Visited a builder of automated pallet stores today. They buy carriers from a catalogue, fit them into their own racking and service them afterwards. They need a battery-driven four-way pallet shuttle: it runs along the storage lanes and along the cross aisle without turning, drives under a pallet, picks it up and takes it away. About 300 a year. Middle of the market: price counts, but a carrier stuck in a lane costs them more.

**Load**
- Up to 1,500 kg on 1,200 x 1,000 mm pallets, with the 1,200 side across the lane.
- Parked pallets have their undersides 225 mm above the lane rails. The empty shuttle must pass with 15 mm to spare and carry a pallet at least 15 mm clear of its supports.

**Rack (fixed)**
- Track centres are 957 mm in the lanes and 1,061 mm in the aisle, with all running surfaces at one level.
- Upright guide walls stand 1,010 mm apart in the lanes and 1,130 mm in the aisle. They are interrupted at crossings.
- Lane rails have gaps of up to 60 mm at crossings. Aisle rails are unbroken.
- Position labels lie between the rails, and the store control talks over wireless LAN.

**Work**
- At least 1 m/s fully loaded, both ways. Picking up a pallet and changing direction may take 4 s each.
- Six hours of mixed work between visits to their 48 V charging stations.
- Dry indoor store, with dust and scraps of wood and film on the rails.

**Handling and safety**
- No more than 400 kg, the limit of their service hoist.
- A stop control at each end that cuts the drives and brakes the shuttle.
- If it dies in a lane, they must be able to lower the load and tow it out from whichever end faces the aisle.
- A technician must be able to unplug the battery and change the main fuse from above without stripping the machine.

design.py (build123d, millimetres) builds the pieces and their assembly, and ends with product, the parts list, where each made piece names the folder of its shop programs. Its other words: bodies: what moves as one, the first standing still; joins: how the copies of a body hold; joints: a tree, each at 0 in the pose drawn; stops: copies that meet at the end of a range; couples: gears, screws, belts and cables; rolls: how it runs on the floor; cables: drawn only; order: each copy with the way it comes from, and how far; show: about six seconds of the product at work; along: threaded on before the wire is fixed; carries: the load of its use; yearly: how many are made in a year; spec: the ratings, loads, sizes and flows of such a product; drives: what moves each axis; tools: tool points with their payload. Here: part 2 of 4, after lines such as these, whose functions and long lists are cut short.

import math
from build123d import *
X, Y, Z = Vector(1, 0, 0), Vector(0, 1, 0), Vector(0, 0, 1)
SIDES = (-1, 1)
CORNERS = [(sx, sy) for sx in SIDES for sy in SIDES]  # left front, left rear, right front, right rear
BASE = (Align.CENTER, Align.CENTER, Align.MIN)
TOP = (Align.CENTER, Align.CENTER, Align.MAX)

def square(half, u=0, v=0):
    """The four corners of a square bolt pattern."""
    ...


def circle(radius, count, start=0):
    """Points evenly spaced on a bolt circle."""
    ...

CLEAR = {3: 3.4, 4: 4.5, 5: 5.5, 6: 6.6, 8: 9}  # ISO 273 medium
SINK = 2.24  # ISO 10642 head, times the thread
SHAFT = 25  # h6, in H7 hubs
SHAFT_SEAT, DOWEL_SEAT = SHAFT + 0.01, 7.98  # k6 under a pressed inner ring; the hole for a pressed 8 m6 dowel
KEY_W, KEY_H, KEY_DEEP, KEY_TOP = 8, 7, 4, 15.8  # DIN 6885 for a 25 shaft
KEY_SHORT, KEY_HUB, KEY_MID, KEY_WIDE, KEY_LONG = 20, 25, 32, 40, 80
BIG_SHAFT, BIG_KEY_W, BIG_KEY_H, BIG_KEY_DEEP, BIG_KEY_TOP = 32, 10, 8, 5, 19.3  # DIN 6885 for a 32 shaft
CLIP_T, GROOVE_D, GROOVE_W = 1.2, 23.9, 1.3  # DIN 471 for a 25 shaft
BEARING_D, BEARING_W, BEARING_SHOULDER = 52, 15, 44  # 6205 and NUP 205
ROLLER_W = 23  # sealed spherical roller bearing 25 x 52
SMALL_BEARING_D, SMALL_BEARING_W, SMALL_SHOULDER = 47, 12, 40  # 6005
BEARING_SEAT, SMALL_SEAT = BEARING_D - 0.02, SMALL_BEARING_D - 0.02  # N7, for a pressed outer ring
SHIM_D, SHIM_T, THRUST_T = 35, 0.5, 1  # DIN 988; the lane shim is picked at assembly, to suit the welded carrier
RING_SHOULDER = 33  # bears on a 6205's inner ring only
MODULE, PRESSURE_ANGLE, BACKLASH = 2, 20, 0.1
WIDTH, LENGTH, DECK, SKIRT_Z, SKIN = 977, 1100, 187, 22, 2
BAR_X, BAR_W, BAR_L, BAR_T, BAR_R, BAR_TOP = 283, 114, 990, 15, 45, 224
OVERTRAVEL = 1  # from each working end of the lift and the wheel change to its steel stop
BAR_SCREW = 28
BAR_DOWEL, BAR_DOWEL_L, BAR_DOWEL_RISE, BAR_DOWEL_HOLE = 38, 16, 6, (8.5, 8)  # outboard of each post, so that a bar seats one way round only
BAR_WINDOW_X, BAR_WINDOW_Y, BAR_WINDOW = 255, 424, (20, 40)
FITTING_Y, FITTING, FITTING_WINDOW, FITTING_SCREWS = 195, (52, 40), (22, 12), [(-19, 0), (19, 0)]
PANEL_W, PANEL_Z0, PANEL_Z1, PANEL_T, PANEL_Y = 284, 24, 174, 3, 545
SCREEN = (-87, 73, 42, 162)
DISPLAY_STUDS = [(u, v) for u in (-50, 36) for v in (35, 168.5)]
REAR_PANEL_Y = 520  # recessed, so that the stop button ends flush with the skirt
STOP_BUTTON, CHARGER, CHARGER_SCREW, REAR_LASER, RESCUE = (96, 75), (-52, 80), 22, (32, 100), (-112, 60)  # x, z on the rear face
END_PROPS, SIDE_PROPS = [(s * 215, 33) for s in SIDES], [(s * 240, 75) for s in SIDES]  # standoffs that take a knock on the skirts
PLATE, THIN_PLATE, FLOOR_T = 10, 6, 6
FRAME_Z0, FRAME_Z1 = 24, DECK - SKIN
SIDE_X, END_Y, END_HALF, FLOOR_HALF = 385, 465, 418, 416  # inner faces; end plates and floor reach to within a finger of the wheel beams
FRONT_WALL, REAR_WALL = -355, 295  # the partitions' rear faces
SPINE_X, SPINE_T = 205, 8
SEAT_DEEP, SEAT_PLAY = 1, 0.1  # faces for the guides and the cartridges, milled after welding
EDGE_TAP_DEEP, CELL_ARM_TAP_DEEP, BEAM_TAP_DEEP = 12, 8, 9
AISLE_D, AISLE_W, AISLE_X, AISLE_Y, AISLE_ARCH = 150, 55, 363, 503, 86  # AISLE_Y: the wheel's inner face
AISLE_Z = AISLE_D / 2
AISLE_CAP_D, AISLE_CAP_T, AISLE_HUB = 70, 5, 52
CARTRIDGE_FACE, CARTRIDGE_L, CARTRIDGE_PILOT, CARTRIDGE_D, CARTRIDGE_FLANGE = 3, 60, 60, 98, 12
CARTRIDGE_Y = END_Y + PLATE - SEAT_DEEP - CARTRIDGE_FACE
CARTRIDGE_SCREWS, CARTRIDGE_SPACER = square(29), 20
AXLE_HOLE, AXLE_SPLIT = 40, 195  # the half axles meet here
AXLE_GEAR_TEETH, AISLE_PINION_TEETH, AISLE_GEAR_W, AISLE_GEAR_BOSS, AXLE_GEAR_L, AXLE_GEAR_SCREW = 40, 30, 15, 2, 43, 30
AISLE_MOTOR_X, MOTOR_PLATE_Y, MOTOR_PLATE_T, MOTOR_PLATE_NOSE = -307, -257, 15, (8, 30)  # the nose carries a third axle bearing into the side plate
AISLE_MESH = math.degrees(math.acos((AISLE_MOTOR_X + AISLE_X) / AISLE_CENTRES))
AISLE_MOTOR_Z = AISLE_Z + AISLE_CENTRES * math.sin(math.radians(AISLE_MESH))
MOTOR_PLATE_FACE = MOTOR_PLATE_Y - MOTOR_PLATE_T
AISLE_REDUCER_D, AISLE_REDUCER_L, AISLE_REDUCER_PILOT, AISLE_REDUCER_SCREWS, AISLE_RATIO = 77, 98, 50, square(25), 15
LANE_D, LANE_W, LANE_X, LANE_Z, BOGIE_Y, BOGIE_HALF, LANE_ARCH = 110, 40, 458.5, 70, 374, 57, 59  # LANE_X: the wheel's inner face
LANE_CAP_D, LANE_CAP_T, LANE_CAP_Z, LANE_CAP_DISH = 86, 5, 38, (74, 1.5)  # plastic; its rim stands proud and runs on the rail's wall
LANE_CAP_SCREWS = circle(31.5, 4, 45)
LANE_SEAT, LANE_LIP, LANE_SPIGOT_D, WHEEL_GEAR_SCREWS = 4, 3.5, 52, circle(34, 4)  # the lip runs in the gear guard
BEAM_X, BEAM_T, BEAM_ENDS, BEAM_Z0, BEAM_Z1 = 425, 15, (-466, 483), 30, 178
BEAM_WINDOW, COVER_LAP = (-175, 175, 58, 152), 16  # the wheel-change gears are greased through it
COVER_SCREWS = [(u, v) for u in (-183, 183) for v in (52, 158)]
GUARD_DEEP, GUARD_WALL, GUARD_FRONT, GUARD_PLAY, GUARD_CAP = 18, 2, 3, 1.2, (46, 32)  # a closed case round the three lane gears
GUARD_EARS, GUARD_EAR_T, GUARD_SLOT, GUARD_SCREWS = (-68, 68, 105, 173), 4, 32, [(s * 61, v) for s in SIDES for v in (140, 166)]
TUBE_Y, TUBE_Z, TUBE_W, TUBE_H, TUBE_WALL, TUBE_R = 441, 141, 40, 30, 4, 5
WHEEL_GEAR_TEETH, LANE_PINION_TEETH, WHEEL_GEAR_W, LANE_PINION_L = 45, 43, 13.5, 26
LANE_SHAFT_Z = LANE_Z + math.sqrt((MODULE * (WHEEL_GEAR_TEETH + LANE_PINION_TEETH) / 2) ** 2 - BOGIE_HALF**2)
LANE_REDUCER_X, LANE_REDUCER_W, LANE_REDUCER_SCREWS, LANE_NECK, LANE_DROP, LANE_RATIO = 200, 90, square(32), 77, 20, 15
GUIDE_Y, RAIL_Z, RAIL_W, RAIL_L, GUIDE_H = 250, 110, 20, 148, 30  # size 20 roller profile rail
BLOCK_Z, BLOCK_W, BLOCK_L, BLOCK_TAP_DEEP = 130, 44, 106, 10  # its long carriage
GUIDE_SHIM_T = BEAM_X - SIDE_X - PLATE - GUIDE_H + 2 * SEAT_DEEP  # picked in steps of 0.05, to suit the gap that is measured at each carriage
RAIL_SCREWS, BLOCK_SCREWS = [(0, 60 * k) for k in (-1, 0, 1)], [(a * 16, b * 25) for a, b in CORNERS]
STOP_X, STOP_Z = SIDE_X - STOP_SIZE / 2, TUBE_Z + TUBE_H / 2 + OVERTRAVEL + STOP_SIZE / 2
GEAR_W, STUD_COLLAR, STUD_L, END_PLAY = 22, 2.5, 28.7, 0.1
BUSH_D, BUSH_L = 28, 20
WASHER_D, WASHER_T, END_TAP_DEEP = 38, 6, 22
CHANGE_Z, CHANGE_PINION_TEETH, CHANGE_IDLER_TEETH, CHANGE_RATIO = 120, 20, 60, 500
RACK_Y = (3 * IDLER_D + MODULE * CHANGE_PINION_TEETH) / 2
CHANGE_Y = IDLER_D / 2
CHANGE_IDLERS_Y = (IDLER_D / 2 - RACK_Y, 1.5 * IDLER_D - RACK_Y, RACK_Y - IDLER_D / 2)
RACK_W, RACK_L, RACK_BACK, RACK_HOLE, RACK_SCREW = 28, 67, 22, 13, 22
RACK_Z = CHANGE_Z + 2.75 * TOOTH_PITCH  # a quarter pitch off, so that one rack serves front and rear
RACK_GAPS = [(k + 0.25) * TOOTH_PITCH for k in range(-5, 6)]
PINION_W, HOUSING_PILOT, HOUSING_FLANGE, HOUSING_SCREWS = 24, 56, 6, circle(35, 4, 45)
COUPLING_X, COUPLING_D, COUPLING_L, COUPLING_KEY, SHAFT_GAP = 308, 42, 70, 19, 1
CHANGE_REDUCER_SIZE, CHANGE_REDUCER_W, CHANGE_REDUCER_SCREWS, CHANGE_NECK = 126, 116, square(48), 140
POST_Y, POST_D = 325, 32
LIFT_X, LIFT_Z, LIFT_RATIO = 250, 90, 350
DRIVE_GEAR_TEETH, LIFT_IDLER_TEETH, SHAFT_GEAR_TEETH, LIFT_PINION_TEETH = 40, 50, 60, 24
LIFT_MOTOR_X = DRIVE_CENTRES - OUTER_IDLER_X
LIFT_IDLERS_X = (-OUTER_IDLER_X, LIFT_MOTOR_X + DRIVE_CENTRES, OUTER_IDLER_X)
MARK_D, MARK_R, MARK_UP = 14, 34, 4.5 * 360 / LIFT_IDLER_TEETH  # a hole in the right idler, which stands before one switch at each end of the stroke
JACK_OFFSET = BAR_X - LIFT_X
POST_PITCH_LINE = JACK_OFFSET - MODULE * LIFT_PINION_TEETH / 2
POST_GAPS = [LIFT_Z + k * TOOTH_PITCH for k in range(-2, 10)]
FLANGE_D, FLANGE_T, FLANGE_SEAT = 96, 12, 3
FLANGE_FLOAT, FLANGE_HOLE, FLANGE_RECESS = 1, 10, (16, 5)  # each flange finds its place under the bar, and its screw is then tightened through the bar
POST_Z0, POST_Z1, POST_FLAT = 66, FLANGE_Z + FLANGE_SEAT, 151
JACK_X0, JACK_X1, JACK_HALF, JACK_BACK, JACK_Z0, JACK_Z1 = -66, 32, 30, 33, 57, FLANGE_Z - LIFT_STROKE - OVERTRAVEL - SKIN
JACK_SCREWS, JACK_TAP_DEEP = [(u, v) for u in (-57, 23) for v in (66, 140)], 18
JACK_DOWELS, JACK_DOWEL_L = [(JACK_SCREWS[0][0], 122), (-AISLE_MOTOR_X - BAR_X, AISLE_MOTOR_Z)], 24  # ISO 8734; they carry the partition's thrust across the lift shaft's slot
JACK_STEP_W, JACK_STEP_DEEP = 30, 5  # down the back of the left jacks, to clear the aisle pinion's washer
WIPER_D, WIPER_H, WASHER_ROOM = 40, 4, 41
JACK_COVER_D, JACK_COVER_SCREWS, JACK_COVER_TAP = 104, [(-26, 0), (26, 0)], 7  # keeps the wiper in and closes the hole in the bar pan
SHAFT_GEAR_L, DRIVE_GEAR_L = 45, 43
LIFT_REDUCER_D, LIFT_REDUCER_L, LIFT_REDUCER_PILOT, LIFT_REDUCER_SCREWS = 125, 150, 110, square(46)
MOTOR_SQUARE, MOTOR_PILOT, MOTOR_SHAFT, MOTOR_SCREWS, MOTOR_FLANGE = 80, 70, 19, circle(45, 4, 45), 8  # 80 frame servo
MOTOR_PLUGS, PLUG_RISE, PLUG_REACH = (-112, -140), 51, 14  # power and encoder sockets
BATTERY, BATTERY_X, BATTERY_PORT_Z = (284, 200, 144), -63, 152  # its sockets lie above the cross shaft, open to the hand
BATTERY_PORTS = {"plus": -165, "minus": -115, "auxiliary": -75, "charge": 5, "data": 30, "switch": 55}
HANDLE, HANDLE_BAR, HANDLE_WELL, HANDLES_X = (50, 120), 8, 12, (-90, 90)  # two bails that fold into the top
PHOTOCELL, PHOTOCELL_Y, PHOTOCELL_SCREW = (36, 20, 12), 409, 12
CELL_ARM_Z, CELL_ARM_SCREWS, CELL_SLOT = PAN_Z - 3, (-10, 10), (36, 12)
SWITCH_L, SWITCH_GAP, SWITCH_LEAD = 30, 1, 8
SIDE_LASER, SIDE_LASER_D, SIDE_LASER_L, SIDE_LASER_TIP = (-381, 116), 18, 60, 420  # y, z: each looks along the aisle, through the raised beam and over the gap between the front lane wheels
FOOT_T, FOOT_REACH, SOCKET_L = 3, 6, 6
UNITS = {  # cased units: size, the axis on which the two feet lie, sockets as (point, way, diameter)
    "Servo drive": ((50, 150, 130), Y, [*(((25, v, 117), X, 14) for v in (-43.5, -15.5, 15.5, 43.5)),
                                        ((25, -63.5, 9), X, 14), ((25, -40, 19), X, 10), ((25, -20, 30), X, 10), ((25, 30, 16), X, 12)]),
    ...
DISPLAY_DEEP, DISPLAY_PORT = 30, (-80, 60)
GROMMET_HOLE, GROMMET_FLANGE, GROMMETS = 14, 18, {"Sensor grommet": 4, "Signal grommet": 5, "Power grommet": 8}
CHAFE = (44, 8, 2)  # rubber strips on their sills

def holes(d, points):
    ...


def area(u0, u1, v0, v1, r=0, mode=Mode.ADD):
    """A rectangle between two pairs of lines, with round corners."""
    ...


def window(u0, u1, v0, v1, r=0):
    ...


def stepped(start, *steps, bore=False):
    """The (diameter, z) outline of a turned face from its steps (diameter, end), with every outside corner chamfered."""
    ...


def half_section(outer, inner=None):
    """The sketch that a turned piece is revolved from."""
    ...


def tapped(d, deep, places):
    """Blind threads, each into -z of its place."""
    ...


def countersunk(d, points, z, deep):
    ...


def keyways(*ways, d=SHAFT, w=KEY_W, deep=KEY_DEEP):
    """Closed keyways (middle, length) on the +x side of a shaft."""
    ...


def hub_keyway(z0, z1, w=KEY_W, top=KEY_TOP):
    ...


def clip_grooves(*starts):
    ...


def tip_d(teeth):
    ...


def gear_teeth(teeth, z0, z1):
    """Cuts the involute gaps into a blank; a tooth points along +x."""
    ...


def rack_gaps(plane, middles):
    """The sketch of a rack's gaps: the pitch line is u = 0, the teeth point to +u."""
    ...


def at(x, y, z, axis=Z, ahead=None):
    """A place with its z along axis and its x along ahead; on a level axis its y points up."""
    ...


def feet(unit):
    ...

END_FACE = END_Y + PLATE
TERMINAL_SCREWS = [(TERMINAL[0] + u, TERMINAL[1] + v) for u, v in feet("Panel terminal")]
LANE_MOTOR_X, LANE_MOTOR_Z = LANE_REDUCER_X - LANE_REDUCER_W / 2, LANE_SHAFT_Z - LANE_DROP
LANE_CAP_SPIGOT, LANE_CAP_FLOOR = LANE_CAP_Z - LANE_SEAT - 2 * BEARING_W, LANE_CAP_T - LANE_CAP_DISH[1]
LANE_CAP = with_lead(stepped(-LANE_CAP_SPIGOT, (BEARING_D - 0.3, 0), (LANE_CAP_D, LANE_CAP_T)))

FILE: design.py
def make_lane_cap():
    with BuildPart() as cap:
        revolve(half_section(LANE_CAP), Axis.Z)
        Cylinder(BEARING_SHOULDER / 2, LANE_CAP_SPIGOT, align=TOP, mode=Mode.SUBTRACT)  # room for the axle's end
        with Locations((0, 0, LANE_CAP_T)):
            Hole(LANE_CAP_DISH[0] / 2, LANE_CAP_DISH[1])
        countersunk(4, LANE_CAP_SCREWS, LANE_CAP_FLOOR, LANE_CAP_FLOOR)
    return cap.part


# ---------------------------------------------------------------- aisle axles; z is the distance from the shuttle's middle
CARTRIDGE_SEAT = BEARING_W + CARTRIDGE_SPACER + ROLLER_W
CARTRIDGE = (stepped(0, (CARTRIDGE_PILOT - 0.04, CARTRIDGE_FACE), (CARTRIDGE_D, CARTRIDGE_FACE + CARTRIDGE_FLANGE), (66, CARTRIDGE_L)),
             stepped(0, (BEARING_D, CARTRIDGE_SEAT), (BEARING_SHOULDER, CARTRIDGE_L), bore=True))
SPACER = stepped(0, (BEARING_D - 0.2, CARTRIDGE_SPACER)), stepped(0, (BEARING_SHOULDER + 1, CARTRIDGE_SPACER), bore=True)
AXLE_END, WHEEL_KEY, AXLE_GEAR_KEY = AISLE_Y + AISLE_HUB, AISLE_Y + AISLE_HUB - 12, AXLE_GEAR_L / 2 - MOTOR_PLATE_FACE
AXLE_GROOVES = (CARTRIDGE_Y - GROOVE_W, CARTRIDGE_Y + CARTRIDGE_SEAT)
AXLE_SEAT = (CARTRIDGE_Y, CARTRIDGE_Y + CARTRIDGE_SEAT)
FRONT_AXLE = stepped(-AXLE_SPLIT + SHAFT_GAP, (SHAFT, AXLE_END))
REAR_AXLE = stepped(AXLE_SPLIT + SHAFT_GAP, (SHAFT, AXLE_END))
FRONT_AXLE_KEYS = [(-AXLE_SPLIT + COUPLING_KEY, KEY_MID), (AXLE_GEAR_KEY, KEY_WIDE), (WHEEL_KEY, KEY_SHORT)]
REAR_AXLE_KEYS = [(AXLE_SPLIT + COUPLING_KEY, KEY_MID), (WHEEL_KEY, KEY_SHORT)]
COUPLING = stepped(-COUPLING_L / 2, (COUPLING_D, COUPLING_L / 2)), stepped(-COUPLING_L / 2, (SHAFT, COUPLING_L / 2), bore=True)
AXLE_GEAR_FACE = (AISLE_GEAR_BOSS, AISLE_GEAR_BOSS + AISLE_GEAR_W)
AXLE_GEAR = (stepped(0, (RING_SHOULDER - 2, AXLE_GEAR_FACE[0]), (tip_d(AXLE_GEAR_TEETH), AXLE_GEAR_FACE[1]), (COUPLING_D, AXLE_GEAR_L)),
             stepped(0, (SHAFT, AXLE_GEAR_L), bore=True))
AISLE_SHOULDER, AISLE_PINION_FACE = 5, tuple(MOTOR_PLATE_T + z for z in AXLE_GEAR_FACE)  # from the reducer's face
AISLE_PINION = (stepped(AISLE_SHOULDER, (COUPLING_D, AISLE_PINION_FACE[0]), (tip_d(AISLE_PINION_TEETH), AISLE_PINION_FACE[1])),
                stepped(AISLE_SHOULDER, (SHAFT, AISLE_PINION_FACE[1]), bore=True))
AISLE_NOSE = AISLE_PINION_FACE[1] - 1  # the reducer's shaft ends short of the washer, which clamps the pinion against its shoulder
AISLE_PINION_KEY = (AISLE_SHOULDER + AISLE_NOSE) / 2


def make_cartridge():
    with BuildPart() as cartridge:
        revolve(half_section(*CARTRIDGE), Axis.Z)
        with Locations(*[(u, v, CARTRIDGE_FACE + CARTRIDGE_FLANGE) for u, v in CARTRIDGE_SCREWS]):
            Hole(CLEAR[8] / 2, CARTRIDGE_FLANGE)
    return cartridge.part


def make_bearing_spacer():
    with BuildPart() as spacer:
        revolve(half_section(*SPACER), Axis.Z)
    return spacer.part


def shaft(outline, grooves, keys, end_taps=(), seat=None):
    with BuildPart() as part:
        revolve(half_section(outline), Axis.Z)
        if seat:
            revolve(half_section([(SHAFT_SEAT, z) for z in seat]), Axis.Z)
        clip_grooves(*grooves)
        if keys:
            keyways(*keys)
        if end_taps:
            tapped(8, END_TAP_DEEP, [at(0, 0, outline[0 if s < 0 else -1][1], s * Z) for s in end_taps])
    return part.part


def make_front_axle():
    return shaft(FRONT_AXLE, AXLE_GROOVES, FRONT_AXLE_KEYS, [1], AXLE_SEAT)


def make_rear_axle():
    return shaft(REAR_AXLE, AXLE_GROOVES, REAR_AXLE_KEYS, [1], AXLE_SEAT)


def make_coupling():
    with BuildPart() as sleeve:
        revolve(half_section(*COUPLING), Axis.Z)
        hub_keyway(-COUPLING_L / 2, COUPLING_L / 2)
        with Locations(*[at(COUPLING_D / 2, 0, s * COUPLING_KEY, X) for s in SIDES]):
            Hole(3, COUPLING_D / 4)  # M6 set screws, on the keys
    return sleeve.part


def keyed_gear(blank, teeth, face, w=KEY_W, top=KEY_TOP, set_screw=None):
    """The keyway lies under the middle of a tooth, which times the gear."""
    with BuildPart() as gear:
        revolve(half_section(*blank), Axis.Z)
        gear_teeth(teeth, *face)
        hub_keyway(blank[0][0][1], blank[0][-1][1], w, top)
        if set_screw:
            with Locations(at(COUPLING_D / 2, 0, set_screw, X)):
                Hole(3, COUPLING_D / 4)  # M6, on the key
    return gear.part


def make_axle_gear():
    return keyed_gear(AXLE_GEAR, AXLE_GEAR_TEETH, AXLE_GEAR_FACE, set_screw=AXLE_GEAR_SCREW)


def make_aisle_pinion():
    return keyed_gear(AISLE_PINION, AISLE_PINION_TEETH, AISLE_PINION_FACE)


# ---------------------------------------------------------------- wheel carrier and lane drive
BEAM_FACE = BEAM_X + BEAM_T
LANE_WHEELS_Y = [s * BOGIE_Y + a * BOGIE_HALF for s, a in CORNERS]
BEAM_BLOCK_HOLES = [(s * GUIDE_Y + u, BLOCK_Z + v) for s in SIDES for u, v in BLOCK_SCREWS]
BEAM_RACK_HOLES = [(s * (RACK_Y + RACK_HOLE), RACK_Z + b * RACK_SCREW) for s, b in CORNERS]
STUB_SEAT = LANE_X + LANE_SEAT - BEAM_FACE
STUB_GROOVE = STUB_SEAT + 2 * BEARING_W
STUB = stepped(1 - BEAM_T, (SHAFT - 0.02, 0), (RING_SHOULDER, STUB_SEAT), (SHAFT, STUB_GROOVE + 3.3))
LANE_CLIP = BEAM_FACE + LANE_PINION_L + SHIM_T
LANE_SHAFT = stepped(-LANE_CLIP - 4, (SHAFT, LANE_CLIP + 4))
LANE_SHAFT_GROOVES = (-LANE_CLIP - GROOVE_W, LANE_CLIP)
LANE_PINION_KEY = BEAM_FACE + LANE_PINION_L / 2
LANE_SHAFT_KEYS = [(-LANE_PINION_KEY, KEY_SHORT), (LANE_MOTOR_X, KEY_LONG), (LANE_PINION_KEY, KEY_SHORT)]
LANE_PINION_FACE = (2, 14)
LANE_PINION = (stepped(0, (RING_SHOULDER - 2, LANE_PINION_FACE[0]), (tip_d(LANE_PINION_TEETH), LANE_PINION_FACE[1]), (COUPLING_D, LANE_PINION_L)),
               stepped(0, (SHAFT, LANE_PINION_L), bore=True))
WHEEL_GEAR = stepped(0, (tip_d(WHEEL_GEAR_TEETH), WHEEL_GEAR_W)), stepped(0, (LANE_SPIGOT_D, WHEEL_GEAR_W), bore=True)
END_WASHER = stepped(0, (WASHER_D, WASHER_T))


def beam_taps(side):
    """M4 threads for the cover, the gear guard and the skirt's props."""
    return [Pos(side * u, v, BEAM_T) for u, v in COVER_SCREWS + SIDE_PROPS + [(BOGIE_Y + u, v) for u, v in GUARD_SCREWS]]


def wheel_beam(side):
    """Seen from outside: the left beam is the right one's mirror image."""
    with BuildPart() as beam:
        with BuildSketch():
            area(*BEAM_ENDS, BEAM_Z0, BEAM_Z1, 3)
            window(*BEAM_WINDOW, 20)
            holes(SHAFT, [(y, LANE_Z) for y in LANE_WHEELS_Y])
            holes(SMALL_SHOULDER, [(BOGIE_Y, LANE_SHAFT_Z)])
            holes(DOWEL_SEAT, [(BOGIE_Y, LANE_Z)])  # this pin locates the gear guard
            holes(SIDE_LASER_D + 2, [SIDE_LASER])
            holes(CLEAR[5], BEAM_BLOCK_HOLES)
            holes(CLEAR[8], BEAM_RACK_HOLES)
            holes(8, [(s * (RACK_Y + RACK_HOLE), RACK_Z) for s in SIDES])
        extrude(amount=BEAM_T)
        with Locations((BOGIE_Y, LANE_SHAFT_Z, BEAM_T)):
            Hole(SMALL_SEAT / 2, SMALL_BEARING_W)
        with Locations(*[(s * GUIDE_Y, BLOCK_Z) for s in SIDES]):  # the carriages' seats
            Box(BLOCK_W + 2, 2 * FRAME_Z1, SEAT_DEEP, align=BASE, mode=Mode.SUBTRACT)
        tapped(4, BEAM_TAP_DEEP, beam_taps(1))
        if side < 0:
            mirror(about=Plane.YZ, mode=Mode.REPLACE)
    return beam.part


def make_right_beam():
    return wheel_beam(1)


def make_left_beam():
    return wheel_beam(-1)


def make_beam_cover():
    u0, u1, v0, v1 = BEAM_WINDOW
    with BuildPart() as cover:
        with BuildSketch():
            area(u0 - COVER_LAP, u1 + COVER_LAP, v0 - COVER_LAP, v1 + COVER_LAP, 6)
            holes(CLEAR[4], COVER_SCREWS)
        extrude(amount=SKIN)
    return cover.part


def guard_rounds(more, pinion=True):
    """The tip circles of the lane gears, grown by so much."""
    with Locations(*[(s * BOGIE_HALF, LANE_Z) for s in SIDES]):
        Circle(tip_d(WHEEL_GEAR_TEETH) / 2 + more)
    if pinion:
        with Locations((0, LANE_SHAFT_Z)):
            Circle(tip_d(LANE_PINION_TEETH) / 2 + more)


def make_gear_guard():
    """The beam is its back, and the wheels' lips close its two mouths. It is greased through a slot that lies close under the deck."""
    cap_d, cap_deep = GUARD_CAP
    room = GUARD_DEEP - GUARD_FRONT
    with BuildPart() as guard:
        with BuildSketch(Plane.XY.offset(-GUARD_WALL)):
            guard_rounds(GUARD_PLAY + GUARD_WALL)
            area(-BOGIE_HALF, BOGIE_HALF, LANE_Z - 20, LANE_SHAFT_Z - 30)
            window(-LANE_D, LANE_D, FRAME_Z1 - OVERTRAVEL - 1, 2 * FRAME_Z1)
        extrude(amount=GUARD_WALL + GUARD_DEEP)
        with BuildSketch():
            area(-2 * LANE_D, 2 * LANE_D, BEAM_Z0 - 0.3, FRAME_Z1)
        extrude(amount=-GUARD_WALL, mode=Mode.SUBTRACT)  # lips are left below the beam
        with BuildSketch():
            area(*GUARD_EARS, 7)
            holes(CLEAR[4], GUARD_SCREWS)
        extrude(amount=GUARD_EAR_T)
        with Locations((0, LANE_SHAFT_Z, room)):  # over the pinion's hub
            Cylinder(cap_d / 2 + GUARD_WALL, cap_deep + GUARD_WALL - room, align=BASE)
            Cylinder(cap_d / 2, cap_deep - room, align=BASE, mode=Mode.SUBTRACT)
        with BuildSketch():
            guard_rounds(GUARD_PLAY)
            area(-GUARD_SLOT / 2, GUARD_SLOT / 2, LANE_SHAFT_Z, FRAME_Z1)
        extrude(amount=room, mode=Mode.SUBTRACT)
        with BuildSketch():
            guard_rounds(GUARD_PLAY, pinion=False)
            with Locations((0, LANE_Z)):
                Circle(4.1)
        extrude(amount=GUARD_DEEP, mode=Mode.SUBTRACT)
    return guard.part


def make_guide_shim():
    with BuildPart() as shim:
        with BuildSketch():
            RectangleRounded(BLOCK_W, 70, 2)
            holes(CLEAR[6], BLOCK_SCREWS)
        extrude(amount=GUIDE_SHIM_T)
    return shim.part


def make_tie_tube():
    with BuildPart() as tube:
        with BuildSketch(Plane.YZ):
            RectangleRounded(TUBE_W, TUBE_H, TUBE_R)
            RectangleRounded(TUBE_W - 2 * TUBE_WALL, TUBE_H - 2 * TUBE_WALL, TUBE_R - TUBE_WALL, mode=Mode.SUBTRACT)
        extrude(amount=BEAM_X, both=True)
    return tube.part


def make_reducer_bracket():
    with BuildPart() as bracket:
        with BuildSketch():
            area(BOGIE_Y - 44, TUBE_Y + 14, LANE_SHAFT_Z - 43, LANE_SHAFT_Z + 43, 5)
            window(TUBE_Y - TUBE_W / 2, END_Y + 20, 0, TUBE_Z + TUBE_H / 2)  # sits on the tie tube
            holes(BEARING_SHOULDER, [(BOGIE_Y, LANE_SHAFT_Z)])
            holes(CLEAR[6], [(BOGIE_Y + u, LANE_SHAFT_Z + v) for u, v in LANE_REDUCER_SCREWS])
        extrude(amount=THIN_PLATE)
    return bracket.part


def make_stub_axle():
    return shaft(STUB, [STUB_GROOVE], [], [-1])


def make_end_washer():
    with BuildPart() as washer:
        revolve(half_section(END_WASHER), Axis.Z)
        countersunk(8, [(0, 0)], WASHER_T, WASHER_T)
    return washer.part


def make_lane_shaft():
    return shaft(LANE_SHAFT, LANE_SHAFT_GROOVES, LANE_SHAFT_KEYS)


def make_lane_pinion():
    return keyed_gear(LANE_PINION, LANE_PINION_TEETH, LANE_PINION_FACE)


def make_wheel_gear():
    with BuildPart() as gear:
        revolve(half_section(*WHEEL_GEAR), Axis.Z)
        gear_teeth(WHEEL_GEAR_TEETH, 0, WHEEL_GEAR_W)
        countersunk(5, WHEEL_GEAR_SCREWS, WHEEL_GEAR_W, WHEEL_GEAR_W)
    return gear.part


# ---------------------------------------------------------------- wheel change
SIDE_FACE = SIDE_X + PLATE
STUD_GROOVE = STUD_COLLAR + GEAR_W + 2 * END_PLAY + THRUST_T
STUD = stepped(1 - PLATE, (SHAFT - 0.02, 0), (40, STUD_COLLAR), (SHAFT - 0.04, STUD_L))
CHANGE_IDLER = stepped(0, (tip_d(CHANGE_IDLER_TEETH), GEAR_W)), stepped(0, (BUSH_D, GEAR_W), bore=True)
CHANGE_IDLER_HOLES = 25, circle(36, 6)
PINION_FACE = (SIDE_FACE + 2, SIDE_FACE + 2 + PINION_W)
PINION_SHAFT = stepped(COUPLING_X + SHAFT_GAP, (SHAFT, SIDE_FACE), (31, PINION_FACE[0]), (tip_d(CHANGE_PINION_TEETH), PINION_FACE[1]))
PINION_GROOVE = SIDE_FACE - SMALL_BEARING_W - GROOVE_W
PINION_KEYS = [(COUPLING_X + COUPLING_KEY, KEY_MID)]
PINION_HOUSING = (stepped(-HOUSING_FLANGE, (84, 0), (HOUSING_PILOT - 0.03, PLATE)),
                  stepped(-HOUSING_FLANGE, (SMALL_SHOULDER, PLATE - SMALL_BEARING_W), (SMALL_SEAT, PLATE), bore=True))
CHANGE_MOTOR_X = SPINE_X - CHANGE_REDUCER_W / 2
CROSS_SHAFT = stepped(SHAFT_GAP - COUPLING_X, (SHAFT, COUPLING_X - SHAFT_GAP))
CROSS_SHAFT_KEYS = [(COUPLING_KEY - COUPLING_X, KEY_MID), (CHANGE_MOTOR_X, KEY_LONG), (COUPLING_X - COUPLING_KEY, KEY_MID)]


def make_gear_stud():
    return shaft(STUD, [STUD_GROOVE], [], [-1])


def idler(blank, teeth, lightening):
    with BuildPart() as gear:
        revolve(half_section(*blank), Axis.Z)
        gear_teeth(teeth, 0, GEAR_W)
        with Locations(*[(u, v, GEAR_W) for u, v in lightening[1]]):
            Hole(lightening[0] / 2, GEAR_W)
    return gear.part


def make_change_idler():
    return idler(CHANGE_IDLER, CHANGE_IDLER_TEETH, CHANGE_IDLER_HOLES)


def make_pinion_shaft():
    with BuildPart() as pinion:
        revolve(half_section(PINION_SHAFT), Axis.Z)
        gear_teeth(CHANGE_PINION_TEETH, *PINION_FACE)
        clip_grooves(PINION_GROOVE)
        keyways(*PINION_KEYS)
    return pinion.part


def make_pinion_housing():
    with BuildPart() as housing:
        revolve(half_section(*PINION_HOUSING), Axis.Z)
        with Locations(*HOUSING_SCREWS):
            Hole(CLEAR[6] / 2, HOUSING_FLANGE)
    return housing.part


def make_cross_shaft():
    return shaft(CROSS_SHAFT, [], CROSS_SHAFT_KEYS)


def make_rack():
    with BuildPart() as rack:
        with BuildSketch(Plane.YZ):
            area(-RACK_BACK, MODULE, -RACK_L / 2, RACK_L / 2)
            holes(8, [(-RACK_HOLE, s * RACK_SCREW) for s in SIDES])  # M8
            holes(DOWEL_SEAT, [(-RACK_HOLE, 0)])
        extrude(amount=RACK_W / 2, both=True)
        extrude(rack_gaps(Plane.YZ, RACK_GAPS), RACK_W, both=True, mode=Mode.SUBTRACT)
    return rack.part


# ---------------------------------------------------------------- pallet lift
POST = stepped(POST_Z0, (POST_D - 0.06, POST_Z1))
POST_FLANGE = stepped(0, (FLANGE_D, FLANGE_T))
PINION_HALF = JACK_HALF - BEARING_W
LIFT_PINION = (stepped(-PINION_HALF, (RING_SHOULDER + 2, -PINION_W / 2), (BEARING_D - 0.6, PINION_W / 2), (RING_SHOULDER + 2, PINION_HALF)),
               stepped(-PINION_HALF, (SHAFT, PINION_HALF), bore=True))  # topped, to pass the bearing bore
SHAFT_GEAR_FACE = (PLATE + STUD_COLLAR, PLATE + STUD_COLLAR + GEAR_W)
SHAFT_GEAR = (stepped(0, (RING_SHOULDER + 2, SHAFT_GEAR_FACE[0]), (tip_d(SHAFT_GEAR_TEETH), SHAFT_GEAR_FACE[1]), (44, SHAFT_GEAR_L)),
              stepped(0, (SHAFT, SHAFT_GEAR_L), bore=True))
DRIVE_GEAR = stepped(0, (tip_d(DRIVE_GEAR_TEETH), GEAR_W), (56, DRIVE_GEAR_L)), stepped(0, (BIG_SHAFT, DRIVE_GEAR_L), bore=True)
LIFT_IDLER = stepped(0, (tip_d(LIFT_IDLER_TEETH), GEAR_W)), stepped(0, (BUSH_D, GEAR_W), bore=True)
LIFT_IDLER_HOLES = MARK_D, [(MARK_R, 0)]
LIFT_NOSE = SHAFT_GEAR_FACE[0] + DRIVE_GEAR_L - 1  # the reducer's shaft ends short of the washer, which clamps the drive gear
LIFT_CLIPS = (FRONT_WALL - SHAFT_GEAR_L - CLIP_T, JACK_HALF - POST_Y)
LIFT_SHAFT_GROOVES = (FRONT_WALL - SHAFT_GEAR_L - GROOVE_W, JACK_HALF - POST_Y)
LIFT_SHAFT = stepped(FRONT_WALL - SHAFT_GEAR_L - 4, (SHAFT, POST_Y + JACK_HALF + 2))
LIFT_SHAFT_KEYS = [(FRONT_WALL - SHAFT_GEAR_L / 2, KEY_WIDE), (-POST_Y, KEY_HUB), (POST_Y, KEY_HUB)]


def make_post():
    with BuildPart() as post:
        revolve(half_section(POST), Axis.Z)
        teeth = Plane((-POST_PITCH_LINE, 0, 0), x_dir=-X, z_dir=Y)
        with BuildSketch(teeth):
            area(MODULE, POST_D, 0, POST_FLAT)
        extrude(amount=POST_D, both=True, mode=Mode.SUBTRACT)
        extrude(rack_gaps(teeth, POST_GAPS), POST_D, both=True, mode=Mode.SUBTRACT)
        tapped(8, END_TAP_DEEP, [at(0, 0, POST_Z0, -Z), at(0, 0, POST_Z1)])
    return post.part

def make_post_flange():
    with BuildPart() as flange:
        revolve(half_section(POST_FLANGE), Axis.Z)
        Cylinder((POST_D + FLANGE_FLOAT) / 2, FLANGE_SEAT, align=BASE, mode=Mode.SUBTRACT)
        with Locations((0, 0, FLANGE_T)):
            CounterBoreHole(FLANGE_HOLE / 2, FLANGE_RECESS[0] / 2, FLANGE_RECESS[1], FLANGE_T)
        with Locations(*[(u, v, FLANGE_T) for u, v in square(BAR_SCREW)]):
            Hole(4, FLANGE_T)  # M8
        with Locations((BAR_DOWEL, 0, FLANGE_T)):
            Hole(DOWEL_SEAT / 2, FLANGE_T)
    return flange.part


def jack_housing(side):
    with BuildPart() as housing:
        with BuildSketch(Plane.XY.offset(JACK_Z0)):
            area(JACK_X0, JACK_X1, -JACK_HALF, JACK_BACK)
            holes(POST_D, [(0, 0)])
            if side < 0:
                window(JACK_X1 - JACK_STEP_W, JACK_X1, JACK_BACK - JACK_STEP_DEEP, JACK_BACK)
        extrude(amount=JACK_Z1 - JACK_Z0)
        with Locations((0, 0, JACK_Z1)):
            Hole(WIPER_D / 2, WIPER_H)
        with Locations((0, 0, JACK_Z0)):
            Cylinder(WASHER_ROOM / 2, POST_Z0 + OVERTRAVEL - JACK_Z0, align=BASE, mode=Mode.SUBTRACT)
        with Locations(at(-JACK_OFFSET, -JACK_HALF, LIFT_Z, -Y)):
            CounterBoreHole(BEARING_SHOULDER / 2, BEARING_D / 2, 2 * JACK_HALF, JACK_HALF + JACK_BACK)
        tapped(8, JACK_TAP_DEEP, [at(u, -JACK_HALF, v, -Y) for u, v in JACK_SCREWS])
        with Locations(*[at(u, -JACK_HALF, v, -Y) for u, v in JACK_DOWELS]):  # 8 H7, through: a dowel is driven on into it to free the jack
            Hole(4, JACK_HALF + JACK_BACK)
        tapped(3, JACK_COVER_TAP, [Pos(u, v, JACK_Z1) for u, v in JACK_COVER_SCREWS])
        if side < 0:
            mirror(about=Plane.YZ, mode=Mode.REPLACE)
    return housing.part


def make_right_jack():
    return jack_housing(1)


def make_left_jack():
    return jack_housing(-1)


def make_jack_cover():
    with BuildPart() as cover:
        with BuildSketch():
            Circle(JACK_COVER_D / 2)
            Circle(POST_D / 2 + 1, mode=Mode.SUBTRACT)
        extrude(amount=SKIN)
        countersunk(3, JACK_COVER_SCREWS, SKIN, SKIN)
    return cover.part


def make_lift_shaft():
    return shaft(LIFT_SHAFT, LIFT_SHAFT_GROOVES, LIFT_SHAFT_KEYS)


def make_lift_pinion():
    return keyed_gear(LIFT_PINION, LIFT_PINION_TEETH, (-PINION_W / 2, PINION_W / 2))


def make_shaft_gear():
    return keyed_gear(SHAFT_GEAR, SHAFT_GEAR_TEETH, SHAFT_GEAR_FACE)


def make_drive_gear():
    return keyed_gear(DRIVE_GEAR, DRIVE_GEAR_TEETH, (0, GEAR_W), BIG_KEY_W, BIG_KEY_TOP)


def make_lift_idler():
    return idler(LIFT_IDLER, LIFT_IDLER_TEETH, LIFT_IDLER_HOLES)


# ---------------------------------------------------------------- standard parts
HEX_KEY = {3: 2.5, 4: 3, 5: 4, 6: 5, 8: 6}


def screw(d, length, head, key, top):
    """A shank to -z under a head's outline, with a hexagon socket."""
    with BuildPart() as part:
        revolve(half_section([(0.8 * d, -length), (d, 0.1 * d - length), *head]), Axis.Z)
        with BuildSketch(Plane.XY.offset(top)):
            RegularPolygon(key / 2, 6, major_radius=False)
        extrude(amount=-0.42 * d, mode=Mode.SUBTRACT)
    return part.part


def make_cap_screw(d, length):  # ISO 4762
    head = {3: 5.5, 4: 7, 5: 8.5, 6: 10, 8: 13}[d]
    return screw(d, length, [(d, 0), (head, 0), (head, 0.9 * d), (0.9 * head, d)], HEX_KEY[d], d)


def make_sunk_screw(d, length):  # ISO 10642
    return screw(d, length, [(d, (1 - SINK) * d / 2), (SINK * d, 0)], 0.625 * d, 0)


def make_button_screw(d, length):  # ISO 7380
    head, high = {3: 5.7, 6: 10.5, 8: 14}[d], 0.55 * d
    return screw(d, length, [(d, 0), (head, 0), (head, 0.15 * high), (0.88 * head, 0.45 * high), (0.68 * head, 0.8 * high), (0.82 * d, high)], 0.65 * d, high)


def make_set_screw(d, length):  # ISO 4026
    return screw(d, length, [(d, 0)], d / 2, 0)


def make_ring(outside, bore, width):
    with BuildPart() as ring:
        edge = min(0.6, (outside - bore) / 8)
        revolve(half_section([(outside - 2 * edge, 0), (outside, edge), (outside, width - edge), (outside - 2 * edge, width)],
                             [(bore + 2 * edge, 0), (bore, edge), (bore, width - edge), (bore + 2 * edge, width)]), Axis.Z)
    return ring.part


def make_washer(outside, bore, thick):
    with BuildPart() as washer:
        Cylinder(outside / 2, thick, align=BASE)
        Hole(bore / 2)
    return washer.part


def make_pin(d, length):
    with BuildPart() as pin:
        Cylinder(d / 2, length, align=BASE)
        chamfer(pin.edges().filter_by(GeomType.CIRCLE), 0.1 * d)
    return pin.part


def make_nut(d, flats, high):
    with BuildPart() as nut:
        with BuildSketch():
            RegularPolygon(flats / 2, 6, major_radius=False, rotation=30)
            Circle(d / 2, mode=Mode.SUBTRACT)
        extrude(amount=high)
    return nut.part


def make_standoff(d, flats, length, stud):
    with BuildPart() as post:
        with BuildSketch():
            RegularPolygon(flats / 2, 6, major_radius=False, rotation=30)
        extrude(amount=length)
        Cylinder(d / 2, stud, align=TOP)
        with Locations((0, 0, length)):
            Hole(d / 2, 2.5 * d)
    return post.part


def make_key(length, w=KEY_W, h=KEY_H):  # DIN 6885 A
    with BuildPart() as key:
        with BuildSketch():
            SlotOverall(length, w)
        extrude(amount=h)
    return key.part


def make_circlip():  # DIN 471, 25
    with BuildPart() as ring:
        with BuildSketch():
            with Locations((0, 0.6)):
                Circle(GROOVE_D / 2 + 2.4)
            area(-6.1, 6.1, -15.2, -10)
            Circle(GROOVE_D / 2, mode=Mode.SUBTRACT)
            window(-2.1, 2.1, -17, 0)
            holes(2, [(s * 4.1, -13.4) for s in SIDES])
        extrude(amount=CLIP_T)
    return ring.part


def make_guide_rail():  # size 20, tapped from below; it runs along y
    with BuildPart() as rail:
        with BuildSketch(Plane.XZ):
            area(-RAIL_W / 2, RAIL_W / 2, 0, 17.5)
            holes(6, [(s * 10.5, 10.5) for s in SIDES])
        extrude(amount=RAIL_L / 2, both=True)
        with Locations(*RAIL_SCREWS):
            Cylinder(3, 13, align=BASE, mode=Mode.SUBTRACT)
    return rail.part


def make_guide_block():
    with BuildPart() as block:
        with BuildSketch(Plane.XZ):
            area(-BLOCK_W / 2, BLOCK_W / 2, 4.6, GUIDE_H, 1.5)
            window(-10.05, 10.05, 0, 17.55)
            with Locations(*[(s * 10.5, 10.5) for s in SIDES]):
                Circle(2.95)
        extrude(amount=BLOCK_L / 2, both=True)
        with Locations(*[(u, v, GUIDE_H) for u, v in BLOCK_SCREWS]):
            Hole(2.5, BLOCK_TAP_DEEP)
    return block.part


# ---------------------------------------------------------------- bought drives
MOTOR_NOSE, MOTOR_KEY_W, MOTOR_KEY_TOP = 35, 6, 12.3


def motor_section():
    with BuildSketch() as section:
        RectangleRounded(MOTOR_SQUARE, MOTOR_SQUARE, 4)
        with Locations(*square(MOTOR_SQUARE / 2)):
            RectangleRounded(27, 27, 5, mode=Mode.SUBTRACT)  # room for the screws and their driver
    return section.sketch


def motor_plug(z):
    with Locations((0, MOTOR_SQUARE / 2 + 4, z)):
        Box(20, 12, 20)
    with Locations(at(10, PLUG_RISE, z, X)):
        Cylinder(9, 10 + PLUG_REACH, align=TOP)


def make_servo_stator():
    with BuildPart() as stator:
        with BuildSketch():
            RectangleRounded(MOTOR_SQUARE, MOTOR_SQUARE, 4)
            holes(CLEAR[5], MOTOR_SCREWS)
        extrude(amount=-MOTOR_FLANGE)
        extrude(motor_section(), -100)
        Cylinder(MOTOR_PILOT / 2 - 0.01, 3, align=BASE)
        Cylinder(MOTOR_SHAFT / 2 + 0.05, 200, mode=Mode.SUBTRACT)
        with Locations((0, 0, -52)):
            Cylinder(21, 66, mode=Mode.SUBTRACT)
    return stator.part


def make_servo_brake():
    with BuildPart() as brake:
        extrude(Pos(0, 0, -100) * motor_section(), -26)
        Cylinder(MOTOR_SHAFT / 2 + 0.05, 300, mode=Mode.SUBTRACT)
        motor_plug(MOTOR_PLUGS[0])
    return brake.part


def make_servo_encoder():
    with BuildPart() as encoder:
        with Locations((0, 0, -126)):
            Cylinder(MOTOR_SQUARE / 2 - 0.5, 34, align=TOP)
        fillet(encoder.edges().sort_by(Axis.Z)[0], 5)
        Cylinder(MOTOR_SHAFT / 2 + 0.05, 290, mode=Mode.SUBTRACT)
        motor_plug(MOTOR_PLUGS[1])
    return encoder.part


def make_servo_rotor():
    with BuildPart() as rotor:
        revolve(half_section(stepped(-142, (MOTOR_SHAFT, -84.9), (41, -19.1), (MOTOR_SHAFT, MOTOR_NOSE))), Axis.Z)
        with BuildSketch(Plane.YZ):
            with Locations((0, MOTOR_NOSE - 15)):
                SlotOverall(25, MOTOR_KEY_W, rotation=90)
        extrude(amount=MOTOR_KEY_TOP - 0.3)  # it comes with its key
    return rotor.part


def motor_seat(place):
    """The adapter on a reducer that an 80 frame servo is screwed to; the motor lies on +z of the place."""
    with Locations(place):
        Box(MOTOR_SQUARE, MOTOR_SQUARE, 22, align=TOP)
        Hole(MOTOR_PILOT / 2, 4)
        with Locations(*MOTOR_SCREWS):
            Hole(2.5, 12)


def make_reducer_input(length):
    """The keyed hub and sun shaft, from the motor's face along +z."""
    with BuildPart() as hub:
        revolve(half_section([(30, 5), (30, length)], [(MOTOR_SHAFT, 5), (MOTOR_SHAFT, MOTOR_NOSE), (0, MOTOR_NOSE), (0, length)]), Axis.Z)
        hub_keyway(5, MOTOR_NOSE, MOTOR_KEY_W, MOTOR_KEY_TOP)
    return hub.part


CARRIER_BACK = 50  # the planet carrier reaches this far behind an inline reducer's face


def make_inline_case(d, length, pilot, nose, screws, thread):
    with BuildPart() as case:
        Cylinder(d / 2, length - 20, align=TOP)
        with BuildSketch():
            RectangleRounded(d + 3, d + 3, 8)
        extrude(amount=-18)
        Cylinder(pilot / 2 - 0.02, 4, align=BASE)
        motor_seat(at(0, 0, -length, -Z))
        with Locations(*screws):
            Hole(thread / 2, 16)
        revolve(half_section([(30.2, -length), (30.2, -CARRIER_BACK - 0.1), (0.7 * d + 0.2, -CARRIER_BACK - 0.1), (0.7 * d + 0.2, -24.9), (nose + 8.1, -24.9), (nose + 8.1, 5)]), Axis.Z, mode=Mode.SUBTRACT)
    return case.part


def make_inline_output(d, nose, shoulder, reach, key, w, deep):
    with BuildPart() as output:
        revolve(half_section(stepped(-CARRIER_BACK, (0.7 * d, -25), (nose + 8, shoulder), (nose, reach))), Axis.Z)
        keyways(key, d=nose, w=w, deep=deep)
        with Locations((0, 0, reach)):
            Hole(4, END_TAP_DEEP + 2)
    return output.part


def make_angle_case(size, width, neck, neck_d, drop, wheel, screws, thread):
    """A right-angle reducer: its hollow shaft runs along z, it is screwed on by the face z = 0, and its motor lies on -x."""
    motor = at(-neck, -drop, -width / 2, -X)
    with BuildPart() as case:
        with BuildSketch():
            area(-size / 2, size / 2, -size / 2 - drop, size / 2, 6)
        extrude(amount=-width)
        with Locations(motor * Pos(0, 0, -20)):
            Cylinder(neck_d / 2, neck - size / 2 - 15, align=TOP)
        motor_seat(motor)
        with Locations(*screws):
            Hole(thread / 2, 16)
        with Locations(motor):
            Hole(15.1, neck - wheel / 2 + 3)
        Cylinder(20.05, 3 * width, mode=Mode.SUBTRACT)
        with Locations((0, 0, -width / 2)):
            Cylinder(wheel / 2 + 0.1, 24.2, mode=Mode.SUBTRACT)
    return case.part


def make_angle_output(width, wheel):
    with BuildPart() as output:
        revolve(half_section(stepped(-width, (40, -width / 2 - 12), (wheel, 12 - width / 2), (40, 0)), stepped(-width, (SHAFT, 0), bore=True)), Axis.Z)
        hub_keyway(-width, 0)
    return output.part


# ---------------------------------------------------------------- bought electrics
def make_unit(name):
    (length, width, height), _, sockets = UNITS[name]
    with BuildPart() as unit:
        with BuildSketch():
            RectangleRounded(length, width, 2)
        extrude(amount=height)
        with BuildSketch():
            with Locations(*feet(name)):
                RectangleRounded(2 * FOOT_REACH + 2, 2 * FOOT_REACH + 2, 1)
                Circle(CLEAR[4] / 2, mode=Mode.SUBTRACT)
        extrude(amount=FOOT_T)
        for point, way, d in sockets:
            with Locations(at(*point, way)):
                Cylinder(d / 2, SOCKET_L, align=BASE)
        if name == "Servo drive":  # cooling fins
            with Locations((-length / 2, 0, height / 2)):
                with GridLocations(0, 12, 1, 11):
                    Box(20, 8, height, mode=Mode.SUBTRACT)
    return unit.part


def make_battery():
    with BuildPart() as battery:
        Box(*BATTERY, align=BASE)
        fillet(battery.edges().filter_by(Axis.Z), 12)
        chamfer(battery.edges().group_by(Axis.Z)[-1], 3)
        with Locations(*[at(x - BATTERY_X, -BATTERY[1] / 2, BATTERY_PORT_Z - FRAME_Z0, -Y) for x in BATTERY_PORTS.values()]):
            Cylinder(6, SOCKET_L, align=BASE)
        with BuildSketch(Plane.XY.offset(BATTERY[2] - HANDLE_WELL)):
            with Locations(*[(x, 0) for x in HANDLES_X]):
                RectangleRounded(HANDLE[0] + 2 * HANDLE_WELL, HANDLE[1] + HANDLE_BAR, HANDLE_WELL)
        extrude(amount=HANDLE_WELL, mode=Mode.SUBTRACT)
        with BuildSketch(Plane.XY.offset(BATTERY[2] - HANDLE_WELL)):
            with Locations(*[(x, 0) for x in HANDLES_X]):
                RectangleRounded(*HANDLE, 1.5 * HANDLE_BAR)
                RectangleRounded(HANDLE[0] - 2 * HANDLE_BAR, HANDLE[1] - 2 * HANDLE_BAR, HANDLE_BAR / 2, mode=Mode.SUBTRACT)
        extrude(amount=HANDLE_BAR)
    return battery.part


def make_photocell():
    with BuildPart() as cell:
        Box(*PHOTOCELL, align=TOP)
        Hole(4, 1)  # the lens
        with GridLocations(2 * PHOTOCELL_SCREW, 0, 2, 1):
            Hole(1.5, 8)
    return cell.part


def make_display():
    with BuildPart() as display:
        with BuildSketch():
            area(SCREEN[0] + 0.3, SCREEN[1] - 0.3, SCREEN[2] + 0.3, SCREEN[3] - 0.3, 1)
        extrude(amount=PANEL_T - 0.5)
        with BuildSketch():
            area(SCREEN[0] - 3, SCREEN[1] + 3, SCREEN[2] - 2, SCREEN[3] + 2, 2)
        extrude(amount=-DISPLAY_DEEP)
        with BuildSketch():
            with Locations(*DISPLAY_STUDS):
                Rectangle(14, 11)
                Circle(CLEAR[3] / 2, mode=Mode.SUBTRACT)
        extrude(amount=-SKIN)
        with Locations(at(*DISPLAY_PORT, -DISPLAY_DEEP, -Z)):
            Cylinder(5, SOCKET_L, align=BASE)
        with Locations(*[at(u, v, -DISPLAY_DEEP, -Z) for u, v in TERMINAL_SCREWS]):
            Hole(2, 8)
    return display.part


def make_push_button():
    with BuildPart() as button:
        revolve(half_section([(14, -30), (14, -15), (16, -15), (16, 0), (18, 0), (18, 1.2), (16.4, 2), (12.4, 2), (12.4, 1.5), (12, 1.5), (12, 2.3)]), Axis.Z)
    return button.part


def make_lamp():
    with BuildPart() as lamp:
        revolve(half_section([(8, -18), (8, 0), (10, 0), (10, 1), (9, 1.5), (5, 1.5), (3.5, 2.5)]), Axis.Z)
    return lamp.part


def make_stop_button():
    with BuildPart() as button:
        revolve(half_section([(15, -32), (15, -10), (16, -10), (16, 0), (20, 0), (20, 5), (13, 5), (13, 13), (30, 13), (30, 27)]), Axis.Z)
        fillet(button.edges().sort_by(Axis.Z)[-1], 7)
    return button.part


def make_rescue_socket():
    with BuildPart() as socket:
        revolve(half_section([(13, -20), (13, -10), (16, -10), (16, 0), (20, 0), (20, 2), (16, 2), (16, 9)]), Axis.Z)
        with Locations((0, 0, 9)):
            Hole(6, 7)
    return socket.part


def make_grommet(lead):
    with BuildPart() as grommet:
        revolve(half_section([(GROMMET_HOLE - 1, -PLATE), (GROMMET_HOLE + 0.4, 2 - PLATE), (GROMMET_HOLE + 0.4, 0), (GROMMET_FLANGE, 0), (GROMMET_FLANGE, 2)], [(lead, -PLATE), (lead, 2)]), Axis.Z)
    return grommet.part


def make_chafe_strip():
    with BuildPart() as strip:
        Box(*CHAFE, align=BASE)
    return strip.part


# The P-clip of the lane motor's two flexing leads
P_CLIP_D = 15  # diameter of the cable, pipe or hose that it holds
P_CLIP_W = 12  # width of the steel band
P_CLIP_T = 0.8  # thickness of the band
P_CLIP_LINER = 1.5  # thickness of the rubber under the band
P_CLIP_BEND = 1.5  # inner radius of the upper leg's bend
P_CLIP_HOLE = 5.3  # screw hole
P_CLIP_HX = 14.5  # from the bundle's axis to the screw
P_CLIP_END = 20.5  # from the bundle's axis to the legs' end
P_CLIP_RUN = 6.74  # straight rubber on the lower leg
P_CLIP_ARC = 293  # how far the rubber goes round the loop
P_CLIP_WIDE = 14.4  # width over the rubber
CLIP_LEGS = 2 * P_CLIP_T + 0.2


def make_p_clip_band():
    r, b = P_CLIP_D / 2 + P_CLIP_LINER + P_CLIP_T / 2, P_CLIP_BEND + P_CLIP_T / 2  # to the middle of the band: the loop, the upper leg's bend
    zl, zu = r + P_CLIP_T / 2, 1.5 * P_CLIP_T + 0.2
    fall = math.asin((zl - zu - b) / (r + b))
    xb = (r + b) * math.cos(fall)
    deg = math.degrees(fall)
    with BuildPart() as band:
        with BuildLine(Plane.XZ) as path:
            Line((P_CLIP_END, P_CLIP_T / 2), (0, P_CLIP_T / 2))
            CenterArc((0, zl), r, -90, -270 - deg)
            CenterArc((xb, zu + b), b, 180 - deg, 90 + deg)
            Line((xb, zu), (P_CLIP_END, zu))
        with BuildSketch(Plane(origin=(P_CLIP_END, 0, P_CLIP_T / 2), x_dir=(0, 1, 0), z_dir=(-1, 0, 0))):
            Rectangle(P_CLIP_W, P_CLIP_T)
        sweep(path=path.line)
        with Locations((P_CLIP_HX, 0)):
            Cylinder(P_CLIP_HOLE / 2, 10, mode=Mode.SUBTRACT)
        fillet(band.edges().filter_by(Axis.Z).group_by(Axis.X)[-1], 0.4 * P_CLIP_W)  # the legs' rounded ends
    return band.part


def make_p_clip_liner():
    r = P_CLIP_D / 2 + P_CLIP_LINER  # the band's inside
    zl = r + P_CLIP_T
    with BuildPart() as liner:
        with BuildSketch(Plane.YZ) as channel:  # a channel that grips the band's edges
            with Locations((0, (P_CLIP_T + P_CLIP_LINER - 0.8) / 2)):
                Rectangle(P_CLIP_WIDE, P_CLIP_T + P_CLIP_LINER + 0.8)
            with Locations((0, P_CLIP_T / 2)):
                Rectangle(P_CLIP_W + 0.1, P_CLIP_T + 0.1, mode=Mode.SUBTRACT)
            with Locations((0, -0.5)):
                Rectangle(P_CLIP_W - 4, 1.2, mode=Mode.SUBTRACT)
        extrude(amount=P_CLIP_RUN)
        revolve(channel.sketch, axis=Axis((0, 0, zl), (0, 1, 0)), revolution_arc=P_CLIP_ARC)
        split(bisect_by=Plane.XY)  # the screw presses the lips flat on the face below
    return liner.part


CHARGER_T, CHARGER_PADS = 8, [(0, 16), (0, -16)]


def make_charging_base():
    with BuildPart() as base:
        with BuildSketch():
            RectangleRounded(64, 56, 4)
            holes(4, [(s * CHARGER_SCREW, 0) for s in SIDES])
        extrude(amount=CHARGER_T)
        with Locations(*[(u, v, CHARGER_T - SKIN) for u, v in CHARGER_PADS]):
            add(make_charging_pad(), mode=Mode.SUBTRACT)
    return base.part


def make_charging_pad():
    with BuildPart() as pad:
        with BuildSketch():
            RectangleRounded(56, 16, 3)
        extrude(amount=2 * SKIN)
        with BuildSketch():
            RectangleRounded(58, 18, 4)  # the rim that the base is moulded round
        extrude(amount=-SKIN)
    return pad.part


# ---------------------------------------------------------------- where the copies stand
def on(places, points, z=0, flip=False):
    """Places at points on the plane z of each given place; flipped, they face the other way."""
    return [place * Pos(u, v, z) * Rot(180 * flip, 0, 0) for place in places for u, v in points]


def up(places, *heights, flip=False):
    """The given places, moved along their own axes."""
    return [place * Pos(0, 0, z) * Rot(180 * flip, 0, 0) for place in places for z in heights]


def keys_on(places, *middles, d=SHAFT, deep=KEY_DEEP):
    return [place * at(d / 2 - deep, 0, z, X, Z) for place in places for z in middles]


def lane_wheel(side, y):
    """A rear wheel is turned so that its gear meshes with the pinion, which has a tooth straight up."""
    line = math.degrees(math.atan2(LANE_Z - LANE_SHAFT_Z, y - BOGIE_Y))
    turn = line + 180 + ((line - 90) * LANE_PINION_TEETH / 360 % 1 + 0.5) * 360 / WHEEL_GEAR_TEETH if y > 0 else 0
    return at(side * LANE_X, y, LANE_Z, side * X, Y.rotate(Axis.X, turn))


AXLE_KEY = {s: (-s * X).rotate(Axis.Y, s * (AISLE_MESH + 4 * 360 / AXLE_GEAR_TEETH)) for s in SIDES}  # a tooth points at the pinion
MOTOR_KEY = X.rotate(Axis.Y, -AISLE_MESH - 4.5 * 360 / AISLE_PINION_TEETH)
AXLES = [at(sx * AISLE_X, 0, AISLE_Z, sy * Y, AXLE_KEY[sx]) for sx, sy in CORNERS]
AISLE_WHEELS = up(AXLES, AISLE_Y)
CARTRIDGES = [at(sx * AISLE_X, sy * CARTRIDGE_Y, AISLE_Z, sy * Y) for sx, sy in CORNERS]
AISLE_REDUCER = [at(AISLE_MOTOR_X, MOTOR_PLATE_Y, AISLE_MOTOR_Z, -Y)]
AISLE_OUTPUT = [at(AISLE_MOTOR_X, MOTOR_PLATE_Y, AISLE_MOTOR_Z, -Y, MOTOR_KEY)]
AXLE_GEARS = up(AXLES[:1], -MOTOR_PLATE_FACE)
COUPLINGS = [at(s * AISLE_X, AXLE_SPLIT, AISLE_Z, Y, AXLE_KEY[s]) for s in SIDES] + [at(s * COUPLING_X, CHANGE_Y, CHANGE_Z, s * X, Z) for s in SIDES]
LANE_WHEELS = [lane_wheel(s, y) for s in SIDES for y in LANE_WHEELS_Y]
DRIVEN = [3, 4, 7, 8]  # the rear lane wheels
WHEEL_GEARS = up([LANE_WHEELS[k - 1] for k in DRIVEN], -LANE_LIP, flip=True)
STUBS = [at(s * BEAM_FACE, y, LANE_Z, s * X) for s in SIDES for y in LANE_WHEELS_Y]
LANE_AXIS = [at(0, BOGIE_Y, LANE_SHAFT_Z, s * X, Z) for s in SIDES]
LANE_REDUCER = [at(LANE_REDUCER_X, BOGIE_Y, LANE_SHAFT_Z, X)]
CHANGE_AXIS = [at(0, CHANGE_Y, CHANGE_Z, s * X, Z) for s in SIDES]
CHANGE_REDUCER = [at(SPINE_X, CHANGE_Y, CHANGE_Z, X)]
HOUSINGS = [at(s * SIDE_X, CHANGE_Y, CHANGE_Z, s * X) for s in SIDES]
STUDS = [at(s * SIDE_FACE, y, CHANGE_Z, s * X) for s in SIDES for y in CHANGE_IDLERS_Y] + [at(x, FRONT_WALL - PLATE, LIFT_Z, -Y) for x in LIFT_IDLERS_X]
IDLER_TURNS = [180 / CHANGE_IDLER_TEETH * k for k in (0, 1, 1)] * 2 + [0, 0, MARK_UP]
IDLERS = [stud * Pos(0, 0, STUD_COLLAR + END_PLAY) * Rot(0, 0, turn) for stud, turn in zip(STUDS, IDLER_TURNS)]
RAILS = [at(sx * (SIDE_FACE - SEAT_DEEP), sy * GUIDE_Y, RAIL_Z, sx * X) for sx, sy in CORNERS]
BLOCKS = [at(sx * (SIDE_FACE - SEAT_DEEP), sy * GUIDE_Y, BLOCK_Z, sx * X) for sx, sy in CORNERS]
STOPS = [at(sx * STOP_X, sy * END_Y, STOP_Z, sy * Y) for sx, sy in CORNERS]
LIFT_AXIS = [at(-LIFT_X, 0, LIFT_Z, Y, Z.rotate(Axis.Y, 360 / LIFT_PINION_TEETH)), at(LIFT_X, 0, LIFT_Z, Y, X)]
LIFT_REDUCER = [at(LIFT_MOTOR_X, FRONT_WALL, LIFT_Z, -Y)]
LIFT_OUTPUT = [at(LIFT_MOTOR_X, FRONT_WALL, LIFT_Z, -Y, Z.rotate(Axis.Y, 180 / DRIVE_GEAR_TEETH))]
POSTS = [at(sx * BAR_X, sy * POST_Y, 0, Z, sx * X) for sx, sy in CORNERS]
BARS = [at(s * BAR_X, 0, BAR_TOP - BAR_T, Z, s * X) for s in SIDES]
TRAVEL_MOTORS = [AISLE_REDUCER[0] * Pos(0, 0, -AISLE_REDUCER_L) * Rot(0, 0, 180), at(LANE_MOTOR_X, BOGIE_Y - LANE_NECK, LANE_MOTOR_Z, Y)]  # aisle, lane
LIFT_MOTORS = [at(CHANGE_MOTOR_X, CHANGE_Y - CHANGE_NECK, CHANGE_Z, Y), *up(LIFT_REDUCER, -LIFT_REDUCER_L)]  # wheel change, pallet lift
PANELS = [at(0, -PANEL_Y, 0, -Y), at(0, REAR_PANEL_Y, 0, Y)]
END_FACES = [at(0, s * END_FACE, 0, s * Y) for s in SIDES]
BEAM_FACES = [at(s * BEAM_FACE, 0, 0, s * X) for s in SIDES]
GUARDS = [at(s * BEAM_FACE, BOGIE_Y, 0, s * X) for s in SIDES]
FITTINGS = [at(0, s * FITTING_Y, FRAME_Z1) for s in SIDES]
CELL_ARMS = [at(sx * BAR_WINDOW_X, sy * PHOTOCELL_Y, CELL_ARM_Z, Z, sy * X) for sx, sy in CORNERS]
PHOTOCELLS = [at(sx * BAR_WINDOW_X, sy * PHOTOCELL_Y, CELL_ARM_Z, Z, -sx * X) for sx, sy in CORNERS] + [at(0, s * FITTING_Y, FRAME_Z1, Z, s * Y) for s in SIDES]
SWITCH_TIPS = (TUBE_Y + TUBE_W / 2 + SWITCH_GAP, FRONT_WALL - PLATE - STUD_COLLAR + SWITCH_GAP)
